**Hot-swap tray for 2.5-inch server drives**

**Who needs it and why**
- Data-centre technicians change failed drives from the cold aisle while the server runs. They need a drive tray that they can release, pull and replace by hand.
- Volume: 300,000 a year.

**Use**
- Swapping takes one hand and no tools. Fitting a drive to the tray may be bench work with a screwdriver.
- The connector takes 40 N to mate or part. The hand gives 25 N at most, and the tray moves the drive through at least the last 4 mm both ways.
- Release takes 10 N at most. The release must survive a 50 N push.
- Empty mass: 35 g at most.

**Must fit**
- Drives to SFF-8201, 7 to 15 mm high. Screws may enter a 7 mm drive by 2.0 mm at most.
- Some drives need a 15 mm adapter board behind them.
- Bay guides for a body 76.2 mm wide and 15.0 mm high; trays stack at 16.7 mm pitch.
- The drive or adapter connector ends 129 mm behind the bay's front face. The tray may stand 8 mm proud of that face.
- The bay's right wall has a cut-out for locking: it starts 5.2 mm behind the face and is 10 mm long, 8 mm high and 5 mm deep.
- Two status LEDs on the backplane, 36.5 mm left of centre, must be visible at the front.

**Environment**
- The drive gives off 9 W. Server fans draw air front to rear; allow a 15 °C rise and 15 Pa across the tray's front.
- The front is part of the server's electrical screen: air holes 5 mm across at most, and contact with the tray above at least every 15 mm, at 0.3 N or more each.
- Plastics to UL 94 V-0.

**Maker**
- We assemble server hardware and buy from sheet-metal, casting, machining, moulding, spring, fastener and finishing suppliers.

# The design

**Almost no height to spend**

The drive can be 15 mm high and the guides take 15.0 mm. A tray with a 1 mm floor would lift a tall drive to 16 mm, so there is no floor. I use an open U: a front block and two side rails, with the drive screwed between them as the stiffening member.

Sheet-steel rails are the first candidate. Two strips 120 x 15 x 1 mm weigh 28 g before they have a front or a lever, against 35 g for everything. Glass-filled nylon rails 3 mm thick fill the guides directly, and can carry pivots, pockets and a light channel without more pieces. I take PA6-GF30 in a V-0 grade.

The rails stand 70.2 mm apart. The widest drive is 70.1 mm, so it goes in, and the screws draw the rails onto a narrower one. Each rail has four holes. The rear pair puts the connector 0.7 mm inside the rail tips; the forward pair, 15 mm ahead and marked by sunk arrows on the right rail, leaves the adapter's room. An M3 x 4 countersunk screw seats with its head 2.1 mm above the rail's inner face, so it enters the drive by a nominal 1.9 mm, against the 2.0 mm limit.

**Forty newtons through one pin**

A straight push needs 40 N and the hand gives 25 N, so a lever is needed. It lies across the front and turns on a vertical pin near the right rail. Its toe swings into the bay's cut-out and pulls against the front edge. The toe reaches 9.8 mm from the pin and the hand works at about 43 mm. Hand and toe both push the tray home, so the hand gives 40 x 9.8 / (9.8 + 43) = 7 N, before friction.

The toe catches the edge with the tray still about 5.6 mm out. On opening, a heel on the same lever presses on the bay's face and moves the tray out by about 5 mm. At 60 degrees the lever meets the rail's foot, the toe lies 2 mm inside the rail's outer face, and the lever is the handle.

The pin could sit in the front block. Every unplugging pull would then pass through a screw thread in plastic. I put it in two ears of the right rail, so the force goes from pin to rail to drive screws. The 2 mm stainless pin sees 40 / (2 x 3.14) = 6 MPa in shear. Lugs on the front block also reach the pin, but with 0.2 mm of play, so the ears take the push first and the lugs steady the rail.

The lever is PA6-GF30 too. Its back carries a beam about 2 mm thick and 7 mm deep between two rows of air vents. With 25 N at the tip, the beam alone sees about 25 x 39 / 17 = 57 MPa near its root.

**Letting go of the hook**

The lever's hook pulls forwards and the finger pushes rearwards. A tooth on the button would move along the hook's own line and never clear it. So a separate catch slides sideways, driven by 35 degree ramps on the button. The button moves 2.8 mm and the catch 2.0 mm. The hook's bite is 1.2 mm, so it is free after 1.7 mm of button travel.

The catch is PBT in a V-0 grade. Acetal would rub less on the ramps, but it burns too readily for V-0. The catch is a fork that straddles a screw boss and the button's spring. Both coil springs are 0.35 mm wire, 3.6 mm outside. With G = 70 GPa, the button's has 0.32 N/mm and ends at 2.4 N; the catch's has 0.55 N/mm and ends at 2.2 N. With 0.3 friction on the ramp, to allow for the PBT, the button needs 2.4 + 2.2 x 1.27 = 5.2 N, and guide friction may bring it to 9 N.

A hard push must not reach the catch. The button's legs end on the left rail's foot, over about 14 mm2: 50 N gives 3.6 MPa.

With 0.2 mm of play on a 3.9 mm hub, the lever's tip can wander more than 2 mm up and down. Two deep ribs with 1 mm lead-ins enter the front block's duct and level the lever before the hook arrives.

**Air, screen and lights in the same face**

Nine watts at a 15 °C rise needs 9 / (1.2 x 1005 x 15) = 0.5 l/s. Air passes eight vents in the lever, the duct, and 25 hexagonal holes in a steel screen. The holes are 3.6 mm across flats at 4 mm pitch, 279 mm2 in all. About 215 mm2 stays uncovered, which gives 2.3 m/s.

The screen is 0.12 mm stainless spring strip, clamped between front block and rail feet. Its top forms five linked arches at 10.2 mm pitch. They stand just under 10 mm above mid-height, and the next tray's skirt sits at 9.2 mm, so each is pressed down by about 0.75 mm. Ribs under the arches limit rough handling.

For the lights, LEDs in the tray would need a circuit and contacts. A clear polycarbonate light pipe in the left rail needs neither. Plain polycarbonate usually reaches only V-2, so I specify a clear grade rated V-0 at the bars' thickness of 1.4 mm. Its two bars run from the backplane to windows beside the button.

**Tools and bought parts**

At 300,000 a year, moulds and a progressive die are the natural choice.
- The rails' moulds open across the rail, with side cores for the screw holes and, on the right rail, the pin hole.
- The front block is PC-ABS V-0, opened front to rear; one side core forms the wells for the screen's tips and the pin holes.
- The lever opens front to rear with three side cores, for pin hole, throat and barb.
- Button (PC-ABS), catch and light pipe need only two-plate tools. The light pipe's is polished, with the sprue on the middle bridge.
- The pin is cut from wire, and the lever's torsion spring is bent from 0.5 mm wire.

Coil springs come from the spring supplier. Thread-forming 2.2 x 8 screws and the M3 screws are bought. The frame screws' heads are low because a drive in the forward holes clears them by only about 0.6 mm.

**Building it**

1. Button into the front block from behind, then the catch with its spring, then the button's spring.
2. Screen onto the back.
3. Light pipe snapped into the left rail; rail keyed into the front block and screwed.
4. Right rail slid onto the lugs from the side.
5. Torsion spring over its post, lever in from the front, shut, with the catch held aside, pin pressed through.
6. Second frame screw, then a latch test. Four drive screws go in a bag.

**Check against the brief**

- One hand, no tools: met by the layout; pressing the button lets the spring swing the lever out until its heel meets the bay's face, and the hand pulls it on from there.
- Hand force, 25 N: met by calculation, 7 N from the connector and about 10 N with latch and spring; friction to be tested.
- Assisted travel, 4 mm: met, about 5.6 mm in and 5 mm out.
- Release, 10 N: estimated at 5 to 9 N, to be tested.
- 50 N on the release: the legs hold; foot and screw to be tested. If the catch were jammed, the ramps would take the push instead; that is to be tested too.
- Mass, 35 g: met, 27 g.
- Drive fit and adapter room: met, at 70.2 mm and 15 mm.
- Screw entry, 2.0 mm: not yet shown. The nominal 1.9 mm leaves 0.1 mm, and an M3 x 4 may usually be 0.24 mm too long. The screw has to be ordered at 4.0 mm at most, and the sinks' depth toleranced to suit.
- Bay guides, connector depth and cut-out: met; 76.2 x 15.0 mm, 129 mm, and a toe 4.7 mm beyond the rail.
- Stacking at 16.7 mm: met; nothing rigid stands above 8.2 mm, and the next tray starts at 9.2 mm.
- Front projection, 8 mm: met, 5.7 mm at the button.
- Lights: both reach the front; brightness to be tested.
- Air: 0.5 l/s at an estimated 9 Pa, to be tested.
- Air holes, 5 mm: met, about 4 mm across corners.
- Contact spacing, 15 mm: met, 10.2 mm. Contact force: estimated at 0.4 N for the middle arch and 1.1 N at the ends, to be tested.
- V-0: grades specified for rails, front block, lever, button, catch and light pipe. Their UL cards must still show V-0 at the thinnest walls, such as the 0.5 mm of rail under the screw-head sinks and the 0.9 mm behind the light pipe. The catch's PBT may rub more on the ramps than acetal, so the 10 N release has to be tested with it.

Weak spots remain. The screen stops 9.8 mm short of each bay wall, where nothing conductive bridges the gap, so the brief's electrical screen is missed there. Before release, and before the progressive die is made, it needs a sprung steel wing to each wall; the wings' way past the rails, the light pipe and the lever's toe, and the drag they add when the tray slides, have to be worked out. The model lacks these wings. Vents are only 24% of the whole face. SFF-8201 puts the drive holes so low that 0.5 mm of rail is left under the screw-head sinks, so those screws are tightened lightly, to a torque that trials on moulded rails must settle before release. An empty tray's rails are springy until a drive is fitted.

design.py (build123d, millimetres) builds the pieces and their assembly, and ends with product, the parts list, where each made piece names the folder of its shop programs. Its other words: bodies: what moves as one, the first standing still; joins: how the copies of a body hold; joints: a tree, each at 0 in the pose drawn; after: joints that move first; holds_by: the pair that keeps a setting, or hand, or load; flexible: thin and springy; stops: copies that meet at the end of a range; followers: pushed along until they touch; springs: their two ends; order: each copy with the way it comes from, and how far; show: about six seconds of the product at work; beside: lies by the product; part_of: the larger machine; yearly: how many are made in a year; spec: the ratings, loads, sizes and flows of such a product; aside: pushed off its place meanwhile; tools: tool points with their payload.

FILE: design.py
"""Hot-swap carrier for a 2.5-inch drive. The pieces of the frame share one datum: the middle of the shield's rear face, +x toward the connector."""
from math import atan, cos, degrees, radians, sin, tan

from build123d import *


DRAFT, GUIDE_DRAFT, PLAY, WALL = 1, 0.6, 0.2, 1.4

# Rails. Drive seat to SFF-8201: 69.85 wide, M3 side holes 76.6 apart and 3 above the base
HALF, RAIL_IN, RAIL_OUT, RAIL_TIP = 7.5, 35.1, 38.1, 119.5
RAIL_R, RAIL_EDGE = 1.8, 0.6
HOLE_X, HOLE_PITCH, HOLE_SHIFT, HOLE_Z = 13.2, 76.6, 15, 3 - HALF
HOLE_D, SINK_D, HOLE_LAND = 3.2, 5, 0.9
FOOT_ROOT, FOOT_T, FOOT_REACH, FOOT_LOW = 2.5, 1.9, 3, -5
SCREW_NEAR, SCREW_FAR, SCREW_HOLE = -22.4, 19.4, 2.5
SEAT_D, SEAT_X = 4.6, 1.9  # spot face for the screw's head

# Pivot rail
PIVOT_X, PIVOT_Y, PIN_D, PIN_L, PIN_EDGE = -7.2, -33, 2, 14, 0.2
EAR_XS, EAR_KNEE, EAR_IN, EAR_BACK, EAR_STEP, EAR_T = (-11.3, -7.4), -34.9, -30.9, -1.7, -9.3, 1.4
WINDOW_X, WINDOW_HALF = 3.9, 3.5
OPEN, PIN_GRIP, POST_D, POST_TOP = 60, 0.02, 4, -0.65  # the lever's swing; the post that carries lever and spring
GROOVE_Y, GROOVE_Z = -35.6, 4.6  # grooves in the ears for the bezel's lugs
POCKET_X, POCKET_RAMP, POCKET_HALF, POCKET_DEEP = 98, 2.3, 4.6, 1.4
SLOT_X, SLOT_L, SLOT_H = 114, 5, 1.7
TAG_XS, TAG_Z, TAG_L, TAG_H, TAG_DEEP, ARROW = (17.5, 90), 3.5, 12, 3.6, 0.4, 2.2
PADS, PAD_D, PAD_DEEP = ((20.2, -3), (35.2, -2.4), (78, -0.4)), 5, 0.2

# Pipe rail and light pipe
PIPE_NOSE, CHANNEL_Y, PIPE_WINDOW, PIPE_ROOM = -8.7, 37.2, (-0.4, 3.6), 30.2
TONGUE_X, TONGUE_Y, TONGUE_HALF, CHANNEL_X = -13.3, 36.8, 4.4, -3.5  # the tongue that keys the rail in the bezel
PRINT_X, PRINT_D = 97.3, 3.2  # ejector pad between the rear holes
NIB_XS, NIB_L, NIB_T, NIB_H, NIB_WINDOW = (20, 80, 112.5), 3, 0.5, 0.6, 1
BAR_ZS, BAR_H, BAR_T, PIPE_PLAY = (-1.3, 2.4), 2.7, 1.4, 0.15
RISE, RISE_XS, DROP, DROP_XS, SWEEP_R = 0.9, (88, 100), 1.2, (0, 11), 60
BRIDGE_XS, BRIDGE_L, BRIDGE_R, KEY_L, KEY_T, KEY_PLAYS = (20, 47, 112.5), 1.6, 0.4, 5, 0.8, (0.6, 0.6, PLAY, PLAY)
LAMP_Y, JOG_X, JOG_R, TIP_EDGE = 33.3, 5, 20, 0.3  # the way to the two lamp windows, and the tips' lead-in

# Bezel
FRONT, SCOOP, LIP, FLANGE = -15.8, -13.7, -11.9, -10.4
FRONT_HALF, FRONT_END, FRONT_EDGE, CORNER_Y, CORNER_R = 6.75, 39.3, 0.5, 37.1, 3.5
SCOOP_YS, NEST_YS, BEZEL_NEAR, BODY_HALF = (17.6, 20.6, 31.2), (13.3, 16), -30.3, 6
HUMP_XS, HUMP_Z, RIB_W, RIB_Z, GUARD_Y = (-8.2, -5), 8.2, 3.6, 7.7, 29.4
WELL_W, WELL_Z, LIP_RELIEF = 6.2, 4.3, 0.4  # wells for the fingers' tips; the lip falls away from the lever toward the pivot
DUCT_HALF, MOUTH_HALF, GUIDE, SHOULDER, CHAMBER_YS = 4.75, 5.25, -8.3, -12.3, (21.6, 31)  # duct and latch rooms
BOSS_D, BOSS_Y, PILOT_D, PILOT_END = 4.4, 17.2, 1.75, -12.6  # screw bosses; the far one is square, and seats the catch's spring
LUG_Y, LUG_EDGE = GROOVE_Y + 0.15, 1.3  # two lugs on the pivot pin

# Shield
SHEET, BEND_R, SHIELD_HALF, SHIELD_TOP = 0.12, 0.6, 28.3, 7.6
CREST_X, TAB_X, BACK_SLOPE, FRONT_SLOPE = -6.4, -9.9, 21, 38
TAB_END, SKIRT_X = 6.8, -9  # turned-down tips, and the skirt, level with the drive's base, that the next carrier's fingers touch
FINGERS, FINGER_PITCH, NOTCH_W, NOTCH_X, PANE_W, PANE_XS = 5, 10.2, 4.6, -7.6, 4.9, (-3.8, -1.7)
SLIT_W, SLIT_XS, TAB_SLITS, TAB_SLIT_XS = 0.5, (-7.1, -3.1), (0, 2), (-9.3, -8)
VENT_AF, VENT_R, VENT_PITCH, VENT_COUNT, VENT_Y, SHIELD_HOLE = 3.6, 0.4, 4, 9, -1.5, 2.6

# Lever
GRIP, GRIP_YS, LEVER_YS = -13.2, (-18.2, -13, 10, 12.6), (11.2, 14.4)
WEB_ZS, HUB_R, HEEL_Y, HEEL_R, SKIN_END = (-0.6, 3.3), 3.6, -RAIL_OUT, 0.5, -14.9
TOE_XS, TOE_Y, TOE_R, TOE_KNEE = (-5.2, -4.1, -0.8), -42.8, 0.7, -39.2
THROAT_YS = (-36.2, -37.7)  # between heel and toe the web is cut back, to swing clear of the bay's wall
SPINE_X, SPINE_YS, SPINE_HALF, SPINE_LEAD = -8.6, (-27, 10.9), 4.4, 1
BEAM_X, BEAM_YS = -6.2, (-19.5, -16)  # the beam between the two rows of vents deepens past the screw boss
AIR_ZS, AIR_RIB, AIR_R = (0.9, 5.4), 1, 0.8  # vents; their ribs lie between the fingers' tips
LABEL_YS, LABEL_HALF, LABEL_DEEP = (-37.5, -27), 5, 0.2  # recess for the drive's label
HOOK_Y, HOOK_XS, HOOK_HALF, HOOK_LEAD, BARB_Y = 8.4, (-5.7, -5.3, -4.35), 1.7, 0.7, 12.3  # the barb runs on past the catch's tooth before the lever stops

# Button and catch
BUTTON_X, BUTTON_Y, BUTTON_W, BUTTON_R = -16.1, sum(CHAMBER_YS) / 2, 7.8, 2.4
STROKE, RAMP = 2.8, 35  # the button's travel, and the angle of all the latch's ramps to it
RING_DS, RING_DEEP, COLLAR_W, COLLAR_T, BUTTON_PLAY = (5.2, 6.6), 0.3, 8.9, 1.1, 0.15
LEG_T, LEG_HALF, WING_T = 2, 2.4, 1.2  # guide legs; the far one has wings that run on roof and floor
NOSE_X, NOSE_Y, NOSE_ZS, STEM_D = -7, 24.9, (2.9, 4.2), 2.5  # the two noses, and the spring's stem
CATCH_XS, CATCH_YS, CATCH_HALF, YOKE_HALF = (GUIDE + 0.1, -SHEET - 0.1), (8.4, 27.5), DUCT_HALF - 0.15, 2.6
RAMP_Y, CATCH_RELIEF = 26.6, 0.3  # where its ramps begin; its back stands clear of the shield's vents
TOOTH_X, TOOTH_YS, TOOTH_LAND, TOOTH_HALF = -6.15, (11.1, 14.2), 0.4, 2.1

# Springs
COIL_D, COIL_WIRE = 3.6, 0.35  # both coil springs
COIL_X, COIL_YS, COIL_TURNS, COIL_FREE, SPIGOT_D, SPIGOT_L = -2.3, (9.5, BOSS_Y + 0.1), 7, 9.8, 2.6, 1.4  # catch spring
RETURN_XS, RETURN_TURNS, RETURN_FREE = (BUTTON_X + RING_DEEP + WALL, -SHEET), 12, 19  # button spring
WIRE, WIND_R, WIND_PITCH, WIND_Z, WINDS = 0.5, 2.45, 0.55, -3.1, 3  # lever spring
LEG_ANGLE, LEVER_LEG, PRELOAD = 60, 7.2, 75  # its legs, and the degrees it is wound up when shut

# Screws: thread-forming 2.2 x 8 for the frame, whose low heads clear a drive in the forward holes;
# M3 x 4 for the drive, which they enter by 1.9, since SFF-8201 allows 2 at most in a drive 7 high
SCREW_D, SCREW_L, SCREW_HEAD_D, SCREW_HEAD_H = 2.2, 8, 4.2, 0.8
DRIVE_SCREW_D, DRIVE_SCREW_L, DRIVE_HEAD_D, DRIVE_HEAD_RIM = 3, 4, 4.8, 0.4

HOLE_XS = [HOLE_X + shift + pitch for shift in (0, HOLE_SHIFT) for pitch in (0, HOLE_PITCH)]
FINGER_YS = [(i - (FINGERS - 1) / 2) * FINGER_PITCH for i in range(FINGERS)]
TAB_YS = [(i - FINGERS / 2) * FINGER_PITCH for i in range(FINGERS + 1)]
SLIT_YS = TAB_YS[1:-1]
AIR_YS = [(max(y - FINGER_PITCH + AIR_RIB / 2, SPINE_YS[0] + WALL), y - AIR_RIB / 2) for y in FINGER_YS[:-1]]
VENTS = [(VENT_Y + (i - (VENT_COUNT - 1 - abs(row)) / 2) * VENT_PITCH, row * VENT_PITCH * sin(radians(60))) for row in (-1, 0, 1) for i in range(VENT_COUNT - abs(row))]
CHANNEL_ZS = (BAR_ZS[0] - PIPE_PLAY, BAR_ZS[1] + BAR_H + PIPE_PLAY)
NIBS = [(x, CHANNEL_ZS[0], 1) for x in NIB_XS] + [(NIB_XS[1], CHANNEL_ZS[1], -1)]
STOP_FACE = ((PIVOT_X + HUB_R, PIVOT_Y + 1.5), (TOE_XS[2], TOE_KNEE))
THROAT = [(LIP + PLAY, THROAT_YS[0]), (TOE_XS[0] - 0.1, THROAT_YS[1])]
LUG = [(FLANGE, LUG_Y + LUG_EDGE), (FLANGE + LUG_EDGE, LUG_Y + 0.1), (-SHEET, LUG_Y)]
SLOPE = tan(radians(RAMP))
THROW = STROKE * SLOPE
PAD_Y = SCREW_FAR - FOOT_REACH
CREST_Z = SHIELD_TOP - CREST_X * tan(radians(BACK_SLOPE))
TAB_Z = CREST_Z - (CREST_X - TAB_X) * tan(radians(FRONT_SLOPE))
SHIELD_PATH = [(SKIRT_X, -HALF), (0, -HALF), (0, SHIELD_TOP), (CREST_X, CREST_Z), (TAB_X, TAB_Z), (TAB_X, TAB_END)]
WIND_ANGLE = WINDS * 360 + 90 + LEG_ANGLE
WIND_START = Vector(WIND_R * sin(radians(LEG_ANGLE)), -WIND_R * cos(radians(LEG_ANGLE)), 0)
LEG_WAY = Vector(cos(radians(LEG_ANGLE)), sin(radians(LEG_ANGLE)), 0)
FRAME_LEG = (-SHEET - PIVOT_X - WIRE / 2 * LEG_WAY.Y - WIND_START.X) / LEG_WAY.X
LEG_TIPS = (WIND_START + LEG_WAY * FRAME_LEG, Vector(-WIND_R, LEVER_LEG, WIND_PITCH * WIND_ANGLE / 360))
ADD, CUT, KEEP = Mode.ADD, Mode.SUBTRACT, Mode.INTERSECT


def prism(view, corners, span, mode=ADD):
    """An outline in the view "XY", "XZ" or "YZ", extruded over span. A corner's third number is its radius."""
    plane = {"XY": Plane.XY.offset(span[0]), "XZ": Plane.XZ.offset(-span[0]), "YZ": Plane.YZ.offset(span[0])}[view]
    with BuildSketch(plane) as outline:
        Polygon(*[c[:2] for c in corners], align=None)
        for u, v, r in (c for c in corners if len(c) == 3):
            fillet(outline.vertices().sort_by_distance((u, v, 0))[0], r)
    return extrude(outline.sketch, span[1] - span[0], dir=[abs(c) for c in plane.z_dir], mode=mode)


def block(xs, ys, zs, mode=ADD, draft=None, r=0, taper=DRAFT):
    """A block with corner radius r. With draft "X" or "Y" it narrows along that axis, from the first place given to the second."""
    (start, end), across = (ys, xs) if draft == "Y" else (xs, ys)
    along, side = (Vector(0, 1, 0), Vector(1, 0, 0)) if draft == "Y" else (Vector(1, 0, 0), Vector(0, 1, 0))
    with BuildSketch(Plane(along * start + side * sum(across) / 2 + (0, 0, sum(zs) / 2), (0, 0, 1), along * (end - start))) as section:
        Rectangle(abs(zs[1] - zs[0]), abs(across[1] - across[0]))
        if r:
            fillet(section.vertices(), r)
    return extrude(section.sketch, abs(end - start), taper=taper if draft else 0, mode=mode)


def peg(at, way, d, length, mode=ADD, taper=0):
    """A round boss or hole that starts at a point."""
    with BuildSketch(Plane(at, z_dir=way)) as section:
        Circle(d / 2)
    return extrude(section.sketch, length, taper=taper, mode=mode)


def round_front(part):
    """Rounds the edges of the top and bottom of bezel or lever, but for the rear and the bezel's near end."""
    faces = part.faces().sort_by(Axis.Z)
    rear = faces[-1].bounding_box().max.X
    edges = [e for e in faces[0].edges() + faces[-1].edges() if e.center().X < rear - 0.01 and e.center().Y > part.part.bounding_box().min.Y + 0.01]
    fillet(edges, FRONT_EDGE)


def about(middle, width):
    return middle - width / 2, middle + width / 2


def pipe_edge(z, rises, front=FRONT):
    """An edge of the light pipe from the side, front to rear: it drops toward the lamps' windows, and the upper bar rises to its LED."""
    rear = [(RISE_XS[0], z, SWEEP_R), (RISE_XS[1], z + RISE, SWEEP_R)] if rises else []
    return [(front, z - DROP), (DROP_XS[0], z - DROP, SWEEP_R), (DROP_XS[1], z, SWEEP_R), *rear, (RAIL_TIP, z + RISE * rises)]


def pipe_face(off):
    """A line along the light pipe from above, off its middle."""
    y = CHANNEL_Y - BAR_T / 2 + off
    return [(FRONT, LAMP_Y + off), (-JOG_X, LAMP_Y + off, JOG_R), (JOG_X, y, JOG_R), (RAIL_TIP, y)]


def ramp_y(x):
    """The ramp on which button and catch meet, at rest."""
    return RAMP_Y - (x - CATCH_XS[0]) * SLOPE


def rail(side, nose, screw_y, ear=()):
    """What both rails have: the bar with its four sunk holes, and the foot that is screwed to the bezel."""
    inner, outer, edge, tip = side * RAIL_IN, side * RAIL_OUT, side * (RAIL_OUT - RAIL_EDGE), screw_y - side * FOOT_REACH
    with BuildPart() as part:
        block((nose, RAIL_TIP), (inner, outer), (-HALF, HALF), draft="Y", r=RAIL_R)
        block((nose - 1, WINDOW_X), (inner, tip), (-HALF, HALF), draft="Y")
        # The top edge and the ends are chamfered; the lower edge keeps its whole wall under the sunk holes.
        prism("YZ", [(edge, HALF), (outer, HALF), (outer, HALF - RAIL_EDGE)], (nose, RAIL_TIP), CUT)
        front = ear or [(nose + RAIL_EDGE, outer), (nose, edge), (nose, inner)]
        foot = [(0, inner), (0, tip, 0.4), (FOOT_T, tip, 0.5), (FOOT_ROOT, inner, 0.8)]
        prism("XY", [*front, *foot, (RAIL_TIP, inner), (RAIL_TIP, edge), (RAIL_TIP - RAIL_EDGE, outer)], (-HALF, HALF), KEEP)
        peg((0, screw_y, 0), (1, 0, 0), SCREW_HOLE, FOOT_ROOT, CUT)
        peg((SEAT_X, screw_y, 0), (1, 0, 0), SEAT_D, 1, CUT)
        cone = (SINK_D - HOLE_D) / 2
        with Locations(*[Plane((x, inner + side * (HOLE_LAND + cone), HOLE_Z), z_dir=(0, side, 0)) for x in HOLE_XS]):
            Cylinder(SINK_D / 2, RAIL_OUT - RAIL_IN, align=(Align.CENTER, Align.CENTER, Align.MIN), mode=CUT)
            CounterSinkHole(HOLE_D / 2, SINK_D / 2, depth=cone + HOLE_LAND, counter_sink_angle=90)
    return part.part


def toe_window():
    """The room between the ears in which the lever swings. Its end, in the foot, meets the back of the lever's web: the open stop."""
    pivot = Vector(PIVOT_X, PIVOT_Y)
    root, tip = (pivot + (Vector(p) - pivot).rotate(Axis.Z, OPEN) for p in STOP_FACE)
    stop = [(x, root.Y + (x - root.X) * (tip.Y - root.Y) / (tip.X - root.X)) for x in (WINDOW_X, -PLAY)]
    with BuildPart() as room:
        block((FRONT, WINDOW_X), (-RAIL_OUT, 0), (-WINDOW_HALF, WINDOW_HALF), draft="Y")
        prism("XY", [(FRONT, -RAIL_OUT), (WINDOW_X, -RAIL_OUT), *stop, (FRONT, stop[1][1])], (-HALF, HALF), KEEP)
        block((FRONT, EAR_STEP), (-RAIL_OUT, BEZEL_NEAR), (EAR_T - HALF, HALF - EAR_T), draft="Y", r=0.8)
    return room.part


def grooves():
    """The rooms in both ears for the bezel's lugs."""
    with BuildPart() as rooms:
        for way in (1, -1):
            block((FRONT, 0), (BEZEL_NEAR, GROOVE_Y), (way * (GROOVE_Z - 0.05), way * (HALF - EAR_T + 0.1)), draft="Y", taper=GUIDE_DRAFT)
    return rooms.part


def make_pivot_rail():
    ear = [(EAR_XS[1], -RAIL_OUT), (EAR_XS[0], EAR_KNEE, 4), (EAR_XS[0], EAR_IN, 1), (EAR_BACK - 0.1, EAR_IN), (EAR_BACK + 0.1, -RAIL_IN)]
    floor = POCKET_DEEP - RAIL_OUT
    with BuildPart() as part:
        add(rail(-1, FRONT, SCREW_NEAR, ear))
        # Webs inside the bezel's lugs tie the ears to the foot
        block((EAR_BACK - 1, 1), (-RAIL_IN, EAR_IN), about(0, 2 * (GROOVE_Z + PLAY)), draft="Y")
        add(toe_window(), mode=CUT)
        add(grooves(), mode=CUT)
        peg((PIVOT_X, PIVOT_Y, POST_TOP), (0, 0, -1), POST_D, WINDOW_HALF)
        peg((PIVOT_X, PIVOT_Y, -HALF), (0, 0, 1), PIN_D - PIN_GRIP, 2 * HALF, CUT)
        # Pocket and two slots at the tip
        prism("XY", [(POCKET_X, -RAIL_OUT), (POCKET_X + POCKET_RAMP, floor), (RAIL_TIP, floor), (RAIL_TIP, -RAIL_OUT)], (-POCKET_HALF, POCKET_HALF), CUT)
        for way in (1, -1):
            block(about(SLOT_X, SLOT_L), (-RAIL_OUT, -RAIL_IN), (way * POCKET_HALF, way * (POCKET_HALF + SLOT_H)), CUT)
        # Sunk tags, whose arrows point at the forward holes
        low, high = about(TAG_Z, TAG_H)
        for x, hole in zip(TAG_XS, HOLE_XS):
            left, right = about(x, TAG_L)
            tag = [(left, high, 0.6), (right, high, 0.6), (right, low, 0.6), (left, low)]
            prism("XZ", tag, (-RAIL_OUT, TAG_DEEP - RAIL_OUT), CUT)
            prism("XZ", [(hole - ARROW, low), (hole, low - ARROW), (hole + ARROW, low)], (-RAIL_OUT, TAG_DEEP - RAIL_OUT), CUT)
        # Ejector pads
        for x, z in PADS:
            peg((x, -RAIL_OUT, z), (0, 1, 0), PAD_D, PAD_DEEP, CUT)
        peg((SLOT_X - SLOT_L / 2, floor, 0), (0, 1, 0), PAD_D, PAD_DEEP, CUT)
    return part.part


def channel(mode=ADD):
    return prism("XZ", pipe_edge(CHANNEL_ZS[0], False, CHANNEL_X) + pipe_edge(CHANNEL_ZS[1], True, CHANNEL_X)[::-1], (RAIL_IN - 1, CHANNEL_Y), mode)


def pipe_window(mode=ADD):
    return block(PIPE_WINDOW, (RAIL_OUT, PIPE_ROOM), (CHANNEL_ZS[0] - DROP - 2 * PLAY, CHANNEL_ZS[1] + 2 * PLAY), mode, "Y")


def make_pipe_rail():
    with BuildPart() as tongue:
        # It sets the rail's height ahead of the light pipe, and takes the bending of an empty rail off the foot.
        block((TONGUE_X, CHANNEL_X - 1), (RAIL_IN, TONGUE_Y), (-TONGUE_HALF, TONGUE_HALF), draft="Y", r=0.8)
        chamfer(tongue.faces().sort_by(Axis.Y)[-1].edges(), 0.4)
    with BuildPart() as part:
        add([rail(1, PIPE_NOSE, SCREW_FAR), tongue.part])
        # The foot is as high as the rail at its root, and narrows toward its tip.
        prism("YZ", [(RAIL_IN, -HALF), (PAD_Y, FOOT_LOW), (PAD_Y, -HALF)], (0, WINDOW_X), CUT)
        channel(CUT)
        pipe_window(CUT)
        # Ribs lie between the bars; the rear pair holds the light pipe's last bridge lengthwise.
        for x, way, play in zip(BRIDGE_XS + BRIDGE_XS[-1:], (-1, 1, -1, 1), KEY_PLAYS):
            start = x + way * (BRIDGE_L / 2 + play)
            gap = (BAR_ZS[0] + BAR_H + PIPE_PLAY, BAR_ZS[1] + RISE * (x > RISE_XS[1]) - PIPE_PLAY)
            block((start, start + way * KEY_L), (CHANNEL_Y - KEY_T, CHANNEL_Y), gap)
        # The light pipe is tucked under the three lower nibs, and its upper bar snaps under the fourth. Each has a window behind it.
        for x, z, way in NIBS:
            nib = [(RAIL_IN, z), (RAIL_IN + NIB_T - 0.15, z + way * NIB_H), (RAIL_IN + NIB_T, z + way * NIB_H), (RAIL_IN + NIB_T, z)]
            prism("YZ", nib, about(x, NIB_L))
            block(about(x, NIB_L), (CHANNEL_Y, RAIL_OUT), (z, z + way * NIB_WINDOW), CUT)
        # Ejector pad
        peg((PRINT_X, RAIL_IN, HOLE_Z), (0, 1, 0), PRINT_D, PAD_DEEP, CUT)
    return part.part


def make_light_pipe():
    with BuildPart() as part:
        for z, rises in zip(BAR_ZS, (False, True)):
            prism("XZ", pipe_edge(z, rises) + pipe_edge(z + BAR_H, rises)[::-1], (PIPE_ROOM, RAIL_OUT))
        for x in BRIDGE_XS:
            block(about(x, BRIDGE_L), (PIPE_ROOM, RAIL_OUT), (BAR_ZS[0], BAR_ZS[1] + BAR_H))
        fillet([e for e in part.edges().filter_by(Axis.Y) if any(abs(e.center().X - x) < BRIDGE_L for x in BRIDGE_XS)], BRIDGE_R)
        prism("XY", pipe_face(-BAR_T / 2) + pipe_face(BAR_T / 2)[::-1], (-HALF, HALF), KEEP)
        chamfer(part.edges().group_by(Axis.X)[0], TIP_EDGE)
    return part.part

def make_bezel():
    back, side, (near, far) = -SHEET, RAIL_IN - PLAY, CHAMBER_YS
    with BuildPart() as cap:
        scoop = [(FRONT, SCOOP_YS[2] + 0.3, 0.5), (SCOOP, SCOOP_YS[2], 1), (SCOOP, SCOOP_YS[1], 2), (FRONT, SCOOP_YS[0], 1)]
        nest = [(FRONT, NEST_YS[1], 1), (LIP, NEST_YS[0], 1.2), (LIP, HOOK_Y), (LIP + LIP_RELIEF, BEZEL_NEAR)]
        prism("XY", [(FLANGE, BEZEL_NEAR), (FLANGE, FRONT_END), (FRONT, CORNER_Y, CORNER_R), *scoop, *nest], (-HALF, HALF))
        block((FLANGE, FRONT), about(0, 100), (-FRONT_HALF, FRONT_HALF), KEEP, "X")
        round_front(cap)
    with BuildPart() as ribs:
        # Five stop the fingers while their tips are still above the duct, and two guard the shield's ends. The five also carry its skirt.
        for y, width, top in [(y, RIB_W, RIB_Z) for y in FINGER_YS] + [(y, WALL, HUMP_Z + 1) for y in (-GUARD_Y, GUARD_Y)]:
            block((FLANGE, back), about(y, width), (SHEET - HALF, top), draft="X")
        hump = [(FLANGE, FRONT_HALF), (HUMP_XS[0], HUMP_Z), (HUMP_XS[1], HUMP_Z - 0.1, 8), (back, FRONT_HALF)]
        prism("XZ", [*hump, (back, -FRONT_HALF), (back - 1, -HALF), (FLANGE, -HALF)], (-side, side), KEEP)
    with BuildPart() as part:
        # Roof and floor run on as two lugs into the ears of the pivot rail, where the pin passes through them.
        prism("XY", [*LUG, (back, side - PLAY), (FLANGE, side)], (-HALF, HALF))
        block((FLANGE, back), about(0, 100), (-BODY_HALF, BODY_HALF), KEEP, "X")
        add([cap.part, ribs.part])
        peg((PIVOT_X, PIVOT_Y, -HALF), (0, 0, 1), PIN_D + PLAY, 2 * HALF, CUT)
        # Air duct with its flared mouth, and the core behind the lever's nest
        guide_half = DUCT_HALF - (back - GUIDE) * tan(radians(GUIDE_DRAFT))
        block((back, GUIDE), (-FRONT_END, far), (-DUCT_HALF, DUCT_HALF), CUT, "X", taper=GUIDE_DRAFT)
        block((LIP - 1, GUIDE), (-FRONT_END, NEST_YS[0]), (-guide_half - 0.1, guide_half + 0.1), CUT, "X")
        prism("XZ", [(LIP, MOUTH_HALF), (FLANGE, guide_half), (FLANGE, -guide_half), (LIP, -MOUTH_HALF)], (-FRONT_END, SPINE_YS[1] + 0.5), CUT)
        block((GUIDE, LIP), (NEST_YS[0] + WALL, near - WALL), (-guide_half, guide_half), CUT, "X", 0.5)
        # Screw bosses. A rib on the far one keeps the catch's spring on its seat; two ribs in the duct stop the catch.
        block((GUIDE, back), about(SCREW_NEAR, WALL), (-BODY_HALF + 0.5, BODY_HALF - 0.5), draft="X")
        peg((back, SCREW_NEAR, 0), (-1, 0, 0), BOSS_D, back - GUIDE, taper=-DRAFT)
        block((LIP, back), (BOSS_Y, near + 0.5), about(0, BOSS_D + PLAY), draft="X", r=0.4, taper=GUIDE_DRAFT)
        block((LIP, COIL_X - COIL_D / 2 - PLAY), (PAD_Y, BOSS_Y + 0.5), about(0, WALL), draft="X")
        for y, end in ((SCREW_NEAR, GUIDE), (SCREW_FAR, PILOT_END)):
            peg((back, y, 0), (-1, 0, 0), PILOT_D, back - end, CUT, GUIDE_DRAFT)
        for way in (1, -1):
            block((GUIDE, back), (CATCH_YS[0] - 1, CATCH_YS[0] + 0.08), (way * (DUCT_HALF - 1.2), way * MOUTH_HALF), draft="X", taper=GUIDE_DRAFT)
        for y in TAB_YS:
            block((FLANGE, HUMP_XS[0]), about(y, WELL_W), (WELL_Z, HALF), CUT)
        # The button's guide, and the room for the light pipe and the rail's tongue
        block((back, SHOULDER), (near, far), (-DUCT_HALF, DUCT_HALF), CUT, "X", taper=GUIDE_DRAFT)
        bore = BUTTON_W + 2 * BUTTON_PLAY
        block((SHOULDER, SCOOP), about(BUTTON_Y, bore), about(0, bore), CUT, r=BUTTON_R + BUTTON_PLAY)
        block((back, SCOOP), (far + WALL - PLAY, TONGUE_Y + 0.3), (-DUCT_HALF, DUCT_HALF), CUT, "X", 0.5)
        for z in BAR_ZS:
            block((SCOOP, FRONT), about(LAMP_Y, BAR_T + 2 * PIPE_PLAY), about(z + BAR_H / 2 - DROP, BAR_H + 2 * PIPE_PLAY), CUT)
    return part.part


def make_lever():
    """Its toe cams the carrier into the bay, its heel pushes it out, and its hook latches behind the catch."""
    skin, (start, end) = FRONT + WALL, SPINE_YS
    with BuildPart() as beam:
        # It carries the bending, and ends in the hook.
        back = [(SPINE_X, start), (SPINE_X, BEAM_YS[0]), (BEAM_X, BEAM_YS[1]), (BEAM_X, HOOK_Y - 2), (HOOK_XS[2], HOOK_Y, 1)]
        barb = [(HOOK_XS[2], BARB_Y - (HOOK_XS[2] - HOOK_XS[1]) * SLOPE, 0.3), (HOOK_XS[1], BARB_Y), (HOOK_XS[0], BARB_Y), (HOOK_XS[0], end - 0.1, PLAY)]
        prism("XY", [(LIP, start), *back, *barb, (LIP, end - 0.1)], (-HALF, HALF))
        block((LIP, 0), about(0, 100), (-HOOK_HALF, HOOK_HALF), KEEP, "X")
        # The hook's nose has a lead-in above and below, to find the catch's mouth
        nose = [(HOOK_XS[2] - HOOK_LEAD / SLOPE, HOOK_HALF), (HOOK_XS[2], HOOK_HALF), (HOOK_XS[2], HOOK_HALF - HOOK_LEAD)]
        for way in (1, -1):
            prism("XZ", [(x, way * z) for x, z in nose], (start, BARB_Y), CUT)
    with BuildPart() as ribs:
        # Three of the vents' ribs run in the bezel's duct, and have a lead-in.
        # The first two are as deep as the beam, and level the lever before its hook meets the catch
        for x, y in ((SPINE_X, end), (BEAM_X, FINGER_YS[2] + 2)):
            block((LIP - 0.6, x), (FINGER_YS[1] - 2, y), (-SPINE_HALF, SPINE_HALF), draft="X")
            chamfer(ribs.faces().sort_by(Axis.X)[-1].edges().filter_by(Axis.Y), SPINE_LEAD)
    with BuildPart() as part:
        # Face: the label block, the sunk grip, and the slanted end
        grip = [(FRONT, GRIP_YS[0], 4), (GRIP, GRIP_YS[1], 2), (GRIP, GRIP_YS[2], 0.6), (FRONT, GRIP_YS[3], 0.6)]
        prism("XY", [(LIP, -FRONT_END), (FRONT, -FRONT_END + 0.1, 0.8), *grip, (FRONT, LEVER_YS[1], 0.6), (LIP, LEVER_YS[0], 1.5)], (-HALF, HALF))
        block((LIP, FRONT), about(0, 100), (-FRONT_HALF, FRONT_HALF), KEEP, "X")
        round_front(part)
        block((FRONT, FRONT + LABEL_DEEP), LABEL_YS, (-LABEL_HALF, LABEL_HALF), CUT, r=1)
        block((LIP, skin), (-FRONT_END - 1, start), (WALL - FRONT_HALF, FRONT_HALF - WALL), CUT, "X")
        # Web, toe and the root of the spine, cut to the cam's outline
        block((skin, 0), (TOE_Y - 1, start + 1), WEB_ZS, draft="X")
        for ys in ((TOE_Y - 1, HEEL_Y - 0.15), (start - PLAY, start + 2)):
            block((skin, 0), ys, (-WEB_ZS[1], WEB_ZS[1]), draft="X")
        heel = [(SKIN_END, -FRONT_END - 0.1), (skin - 0.1, HEEL_Y - 0.05), (LIP + 0.1, HEEL_Y, HEEL_R), (*THROAT[0], 0.6), (*THROAT[1], 0.4)]
        toe = [(TOE_XS[0], TOE_Y, TOE_R), (TOE_XS[1], TOE_Y, TOE_R), STOP_FACE[1], (*STOP_FACE[0], HUB_R), (SPINE_X, start - 0.5)]
        prism("XY", [(FRONT - 1, -FRONT_END - 0.1), *heel, *toe, (SPINE_X, FRONT_END), (FRONT - 1, FRONT_END)], (-HALF, HALF), KEEP)
        peg((PIVOT_X, PIVOT_Y, -HALF), (0, 0, 1), PIN_D + PLAY, 2 * HALF, CUT)
        add([beam.part, ribs.part])
        # Air passes above and below the beam.
        for way in (1, -1):
            for ys in AIR_YS:
                block((HOOK_XS[2], FRONT), ys, [way * z for z in AIR_ZS], CUT, "X", AIR_R)
        # Seat of the spring's leg, open below and behind
        block((SPINE_X, PIVOT_X - WIND_R - WIRE / 2), (start - 1, AIR_YS[0][0] + AIR_R + PLAY), (WEB_ZS[0] - 0.1, -HALF), CUT)
    return part.part


def make_button():
    """A cup with a collar. Two long legs guide it in the bezel, and end its stroke on the pipe rail's foot."""
    collar, (near, far), floor = SHOULDER + COLLAR_T, about(BUTTON_Y, COLLAR_W), RETURN_XS[0]
    with BuildPart() as noses:
        # Their ramps drive the catch aside; they meet it on the button's centre line.
        prism("XY", [(collar, NOSE_Y - 0.1), (NOSE_X, NOSE_Y), (NOSE_X, ramp_y(NOSE_X), 0.5), (collar, ramp_y(collar))], (-HALF, HALF))
        block((collar, 0), (near, far), about(0, 2 * NOSE_ZS[1]), KEEP, "X")
        block((0, collar), (near, far), about(0, 2 * NOSE_ZS[0] + PLAY), CUT, "X")
    with BuildPart() as part:
        block((SHOULDER, BUTTON_X), about(BUTTON_Y, BUTTON_W), about(0, BUTTON_W), draft="X", r=BUTTON_R)
        fillet(part.faces().sort_by(Axis.X)[0].edges(), 0.3)
        with BuildSketch(Plane.YZ.offset(BUTTON_X)):
            with Locations((BUTTON_Y, 0)):
                Circle(RING_DS[1] / 2)
                Circle(RING_DS[0] / 2, mode=CUT)
        extrude(amount=RING_DEEP, mode=CUT)
        guide = dict(draft="X", r=0.3, taper=GUIDE_DRAFT)
        block((SHOULDER, collar), (near, far), about(0, COLLAR_W), **guide)
        for ys in ((near, near + LEG_T), (far - LEG_T, far)):
            block((SHOULDER, -SHEET - STROKE), ys, (-LEG_HALF, LEG_HALF), **guide)
        block((SHOULDER, -STROKE), (far - WING_T, far), about(0, COLLAR_W), **guide)
        block((collar, floor), about(BUTTON_Y, COLLAR_W - 2 * LEG_T), about(0, COLLAR_W - 2 * LEG_T), CUT, "X", 1)
        peg((floor, BUTTON_Y, 0), (1, 0, 0), STEM_D, -floor - STROKE - 0.5, taper=GUIDE_DRAFT)
        add(noses.part)
    return part.part


def barb_room(mode=ADD):
    return block((CATCH_XS[1], TOOTH_X), (TOOTH_YS[0] - 0.15, TOOTH_YS[1] + 0.5), (-TOOTH_HALF, TOOTH_HALF), mode, "X", taper=GUIDE_DRAFT)


def make_catch():
    """A fork that slides along the duct, astride the far screw boss and the button's spring"""
    (front, back), (start, end), (tip, root) = CATCH_XS, CATCH_YS, TOOTH_YS
    low, notch = back - CATCH_RELIEF, NOSE_X + STROKE + PLAY
    with BuildPart() as part:
        block((back, front), (start, end), (-CATCH_HALF, CATCH_HALF), draft="X", r=0.4, taper=GUIDE_DRAFT)
        block((front, back), (root, end + 1), about(0, 2 * YOKE_HALF + PLAY), CUT, "X", taper=GUIDE_DRAFT)
        # Way of the lever's hook, the tooth with its lead-in, and the room for the barb behind it
        block((front, back), (start - 1, tip), about(0, 2 * (TOOTH_HALF + PLAY)), CUT, "X", taper=GUIDE_DRAFT)
        barb_room(CUT)
        land = TOOTH_X - TOOTH_LAND
        prism("XY", [(front, tip + (land - front) * SLOPE), (land + 1, tip - SLOPE), (front, tip - SLOPE)], (-TOOTH_HALF, TOOTH_HALF), CUT)
        # The spring's seat and spigot
        block((COIL_X - COIL_D / 2, low), (start + PLAY, COIL_YS[0]), (-YOKE_HALF, YOKE_HALF))
        peg((COIL_X, COIL_YS[0], 0), (0, 1, 0), SPIGOT_D, SPIGOT_L)
        # Notches for the button's noses; their ramps begin with a radius
        side = NOSE_Y - THROW - 0.4
        ramps = [(front, end + 1), (front, RAMP_Y, 0.6), (notch, ramp_y(notch), 0.3), (notch, side, 0.3), (front - 1, side - 0.1), (front - 1, end + 1)]
        prism("XY", ramps, (-HALF, HALF), CUT)
        # It bears only where the shield is whole and the rail's foot backs it.
        prism("XY", [(low, start - 1), (low, PAD_Y - 0.5), (back, PAD_Y), (back, start - 1)], (-HALF, HALF), CUT)
    return part.part


def make_shield():
    """A perforated wall with five arched fingers on top and a skirt below."""
    with BuildPart() as part:
        with BuildSketch(Plane.XZ):
            with BuildLine() as strip:
                FilletPolyline(*SHIELD_PATH, radius=BEND_R + SHEET)
                offset(amount=SHEET, side=Side.LEFT)
            make_face()
        extrude(amount=SHIELD_HALF, both=True)
        above = (BODY_HALF, CREST_Z)
        for y in FINGER_YS:
            block((TAB_X - 1, NOTCH_X), about(y, NOTCH_W), above, CUT)
            block(PANE_XS, about(y, PANE_W), above, CUT)
        for i, y in enumerate(SLIT_YS):
            block(SLIT_XS, about(y, SLIT_W), above, CUT)
            if i in TAB_SLITS:
                block(TAB_SLIT_XS, about(y, SLIT_W), above, CUT)
        with BuildSketch(Plane.YZ) as holes:
            with Locations(*VENTS):
                RegularPolygon(VENT_AF / 2, 6, major_radius=False, rotation=30)
            fillet(holes.vertices(), VENT_R)
            with Locations((SCREW_NEAR, 0), (SCREW_FAR, 0)):
                Circle(SHIELD_HOLE / 2)
        extrude(amount=-SHEET, mode=CUT)
    return part.part


def make_pivot_pin():
    with BuildPart() as part:
        Cylinder(PIN_D / 2, PIN_L)
        chamfer(part.edges().filter_by(GeomType.CIRCLE), PIN_EDGE)
    return part.part


def make_lever_spring():
    with BuildPart() as part:
        with BuildLine() as path:
            Line(LEG_TIPS[0], WIND_START)
            add(Edge.make_helix(WIND_PITCH, LEG_TIPS[1].Z, WIND_R, lefthand=True).rotate(Axis.Z, LEG_ANGLE - 90))
            Line((-WIND_R, 0, LEG_TIPS[1].Z), LEG_TIPS[1])
        with BuildSketch(Plane(LEG_TIPS[0], z_dir=LEG_WAY)):
            Circle(WIRE / 2)
        sweep(path=path.wire())
    return part.part


def coil(start, end):
    with BuildPart() as part:
        with BuildSketch():
            Circle(COIL_D / 2)
            Circle(COIL_D / 2 - COIL_WIRE, mode=CUT)
        extrude(amount=end - start)
    return part.part


def make_catch_spring():
    return coil(*COIL_YS)


def make_button_spring():
    return coil(*RETURN_XS)


def screw(profile, cross):
    """A screw from its half section, with a cross recess in its head."""
    with BuildPart() as part:
        with BuildSketch(Plane.XZ):
            Polygon(*profile, align=None)
        revolve(axis=Axis.Z)
        top = profile[0][1]
        for view in ("XZ", "YZ"):
            prism(view, [(-cross / 2, top), (-0.3, top - cross / 2), (0.3, top - cross / 2), (cross / 2, top)], about(0, 0.5), CUT)
    return part.part


def make_frame_screw():
    r, head, top = SCREW_D / 2, SCREW_HEAD_D / 2, SCREW_HEAD_H
    return screw([(0, top), (head - 0.3, top), (head, top - 0.3), (head, 0), (r, 0), (r, 0.6 - SCREW_L), (r - 0.3, -SCREW_L), (0, -SCREW_L)], 2.2)


def make_drive_screw():
    r, head = DRIVE_SCREW_D / 2, DRIVE_HEAD_D / 2
    return screw([(0, 0), (head, 0), (head, -DRIVE_HEAD_RIM), (r, r - head - DRIVE_HEAD_RIM), (r, 0.3 - DRIVE_SCREW_L), (r - 0.3, -DRIVE_SCREW_L), (0, -DRIVE_SCREW_L)], 2.8)


if __name__ == "__main__":
    datum = Location((0, 0, HALF))
    frame_screw, drive_screw = make_frame_screw(), make_drive_screw()
    lean = atan((DRIVE_HEAD_D - DRIVE_SCREW_D) / 2 / (DRIVE_SCREW_L - 0.3 - DRIVE_HEAD_RIM))
    lying = Location((0, 0, DRIVE_HEAD_D / 2 * cos(lean) + DRIVE_HEAD_RIM * sin(lean)), (90 - degrees(lean), 0, 0))
    assembly = Compound(children=[
        datum * make_bezel(),  # Bezel-1
        datum * make_pivot_rail(),  # Pivot rail-1
        datum * make_pipe_rail(),  # Pipe rail-1
        datum * make_light_pipe(),  # Light pipe-1
        datum * make_shield(),  # EMI shield-1
        datum * make_lever(),  # Lever-1
        datum * make_button(),  # Button-1
        datum * make_catch(),  # Catch-1
        Location((PIVOT_X, PIVOT_Y, HALF)) * make_pivot_pin(),  # Pivot pin-1
        Location((PIVOT_X, PIVOT_Y, HALF + WIND_Z)) * make_lever_spring(),  # Lever spring-1
        Location((COIL_X, COIL_YS[0], HALF), (-90, 0, 0)) * make_catch_spring(),  # Catch spring-1
        Location((RETURN_XS[0], BUTTON_Y, HALF), (0, 90, 0)) * make_button_spring(),  # Button spring-1
        *[Location((SEAT_X, y, HALF), (0, 90, 0)) * frame_screw for y in (SCREW_FAR, SCREW_NEAR)],  # Frame screw
        *[Location((x, y, 0), turn) * lying * drive_screw for x, y, turn in ((53.5, -7, 10), (52.5, 4, 145), (58.5, 5, -145))],  # Drive screw
        Location((58.5, -2, 0), (180, 0, 0)) * drive_screw,  # Drive screw-4
    ])

SPRING_AT = Vector(PIVOT_X, PIVOT_Y, HALF + WIND_Z)
DRIVE_SCREWS = [f"Drive screw-{i}" for i in range(1, 5)]
product = {
    "name": "Hot-swap carrier for a 2.5-inch drive",
    "yearly": 300000,
    "part_of": "rack server",
    "pieces": {
        "Bezel": {"folder": "bezel", "material": "PC-ABS V0", "finish": "#262a30 plastic"},
        "Pivot rail": {"folder": "pivot_rail", "material": "PA6-GF30 V0", "finish": "#484c4c plastic"},
        "Pipe rail": {"folder": "pipe_rail", "material": "PA6-GF30 V0", "finish": "#484c4c plastic"},
        "Light pipe": {"folder": "light_pipe", "material": "PC V0", "finish": "clear"},
        "EMI shield": {"folder": "shield", "material": "stainless spring steel 301", "finish": "stainless steel", "flexible": True},
        "Lever": {"folder": "lever", "material": "PA6-GF30 V0", "finish": "#45454b plastic"},
        "Button": {"folder": "button", "material": "PC-ABS V0", "finish": "#35353d plastic"},
        "Catch": {"folder": "catch", "material": "PBT V0", "finish": "black plastic"},
        "Pivot pin": {"folder": "pivot_pin", "material": "stainless steel 304", "finish": "stainless steel"},
        "Lever spring": {"folder": "lever_spring", "material": "stainless spring steel 301", "finish": "stainless steel"},
        "Catch spring": {"folder": "catch_spring", "material": "stainless spring steel 301", "finish": "stainless steel"},
        "Button spring": {"folder": "button_spring", "material": "stainless spring steel 301", "finish": "stainless steel"},
        "Frame screw": {"bought": "thread-forming screw for plastics 2.2 x 8, wafer head 4.2, cross recess", "material": "steel", "finish": "zinc steel", "grams": 0.25,
                        "threads": [{"male": True, "d": SCREW_D, "pitch": -1, "from": [0, 0, 0], "to": [0, 0, -SCREW_L]}]},
        "Drive screw": {"bought": "countersunk screw M3 x 4, small head 4.8, cross recess", "material": "steel", "finish": "zinc steel", "grams": 0.25,
                        "threads": [{"male": True, "d": DRIVE_SCREW_D, "pitch": 0.5, "from": [0, 0, -1.3], "to": [0, 0, -DRIVE_SCREW_L]}]},
    },
    "bodies": {"frame": ["Bezel-1"], "lever": ["Lever-1"], "button": ["Button-1"], "catch": ["Catch-1"]},
    "beside": DRIVE_SCREWS,
    "joins": [["Pivot pin-1", "Pivot rail-1", "press"], ["Light pipe-1", "Pipe rail-1", "snap"]],

    "joints": [
        {"name": "button", "type": "slide", "on": "frame", "moves": "button", "at": [SHOULDER, BUTTON_Y, HALF], "axis": [1, 0, 0], "range": [0, STROKE]},
        {"name": "catch", "type": "slide", "on": "frame", "moves": "catch", "at": [sum(CATCH_XS) / 2, SCREW_FAR, HALF], "axis": [0, 1, 0], "range": [0, THROW]},
        {"name": "lever", "type": "hinge", "on": "frame", "moves": "lever", "at": [PIVOT_X, PIVOT_Y, HALF], "axis": [0, 0, 1], "range": [0, OPEN],
         "after": {"button": STROKE}, "holds_by": ["Lever-1", "Catch-1"]},
    ],
    "followers": [{"joint": "catch", "between": ["Catch-1", "Button-1", "Lever-1"], "toward": -1}],
    "stops": [
        {"joint": "button", "at": 0, "between": ["Button-1", "Bezel-1"]},
        {"joint": "button", "at": STROKE, "between": ["Button-1", "Pipe rail-1"]},
        {"joint": "catch", "at": 0, "between": ["Catch-1", "Bezel-1"]},
        {"joint": "lever", "at": 0, "between": ["Lever-1", "Bezel-1"]},
        {"joint": "lever", "at": OPEN, "between": ["Lever-1", "Pivot rail-1"]},
    ],
    "springs": [
        {"copy": "Catch spring-1", "from": ["catch", [COIL_X, COIL_YS[0], HALF]], "to": ["frame", [COIL_X, COIL_YS[1], HALF]]},
        {"copy": "Button spring-1", "from": ["button", [RETURN_XS[0], BUTTON_Y, HALF]], "to": ["frame", [RETURN_XS[1], BUTTON_Y, HALF]]},
        {"copy": "Lever spring-1", "from": ["frame", list(SPRING_AT + LEG_TIPS[0])], "to": ["lever", list(SPRING_AT + LEG_TIPS[1])]},
    ],
    "order": [
        {"put": ["Bezel-1"]},
        {"put": ["Button-1"], "from": [1, 0, 0], "travel": 20},
        {"group": "sprung catch", "steps": [{"put": ["Catch-1"]}, {"put": ["Catch spring-1"], "from": [0, 1, 0], "travel": 22}]},
        {"put": ["@sprung catch"], "from": [1, 0, 0], "travel": 12},
        {"put": ["Button spring-1"], "from": [1, 0, 0], "travel": 18},
        {"put": ["EMI shield-1"], "from": [1, 0, 0], "travel": 14},
        {"group": "lit rail", "steps": [{"put": ["Pipe rail-1"]}, {"put": ["Light pipe-1"], "path": [[0, -2.2, 0], [22, 0, 0], [0, -25, 0]]}]},
        {"put": ["@lit rail"], "from": [1, 0, 0], "travel": 20},
        {"put": ["Frame screw-1"], "from": [1, 0, 0], "travel": 12},
        {"put": ["Pivot rail-1"], "from": [0, -1, 0], "travel": 22},
        {"put": ["Lever spring-1"], "path": [[0, 0, 3], [-18, 0, 0]]},
        {"put": ["Lever-1"], "from": [-1, 0, 0], "travel": 20, "aside": {"Catch-1": [0, THROW, 0]}},
        {"put": ["Pivot pin-1"], "from": [0, 0, 1], "travel": 18},
        {"put": ["Frame screw-2"], "from": [1, 0, 0], "travel": 12},
        {"put": DRIVE_SCREWS, "from": [0, 0, 1], "travel": 20},  # packed in a bag until a drive is fitted
    ],
    "show": [
        {"move": {"button": STROKE}, "seconds": 0.8},
        {"move": {"lever": 25}, "seconds": 0.5},
        {"move": {"button": 0, "lever": OPEN}, "seconds": 1.3},
        {"move": {"lever": 8}, "seconds": 2},
        {"move": {"lever": 0}, "seconds": 1.2},
    ],
    "spec": {
        "size": [136, 82, 17.5],
        "grams": 27,
        "mates": [["Pivot rail-1", "drive 2.5 bay"]],
        "swap": {"pull": [-1, 0, 0], "grip": "Lever-1", "release": "button", "tools": False},
        "air": {"in": [-1, 0, 0], "watts": 9, "rise": 15},  # the drive's heat, moved by the server's fans
        "work": [{"drive": "button", "by": "finger", "out": "catch", "travel": THROW}],
        "loads": [{"joint": "lever", "newtons": 25}, {"joint": "button", "newtons": 50}],  # in the bay, with the drive screwed to both rails
    },
}
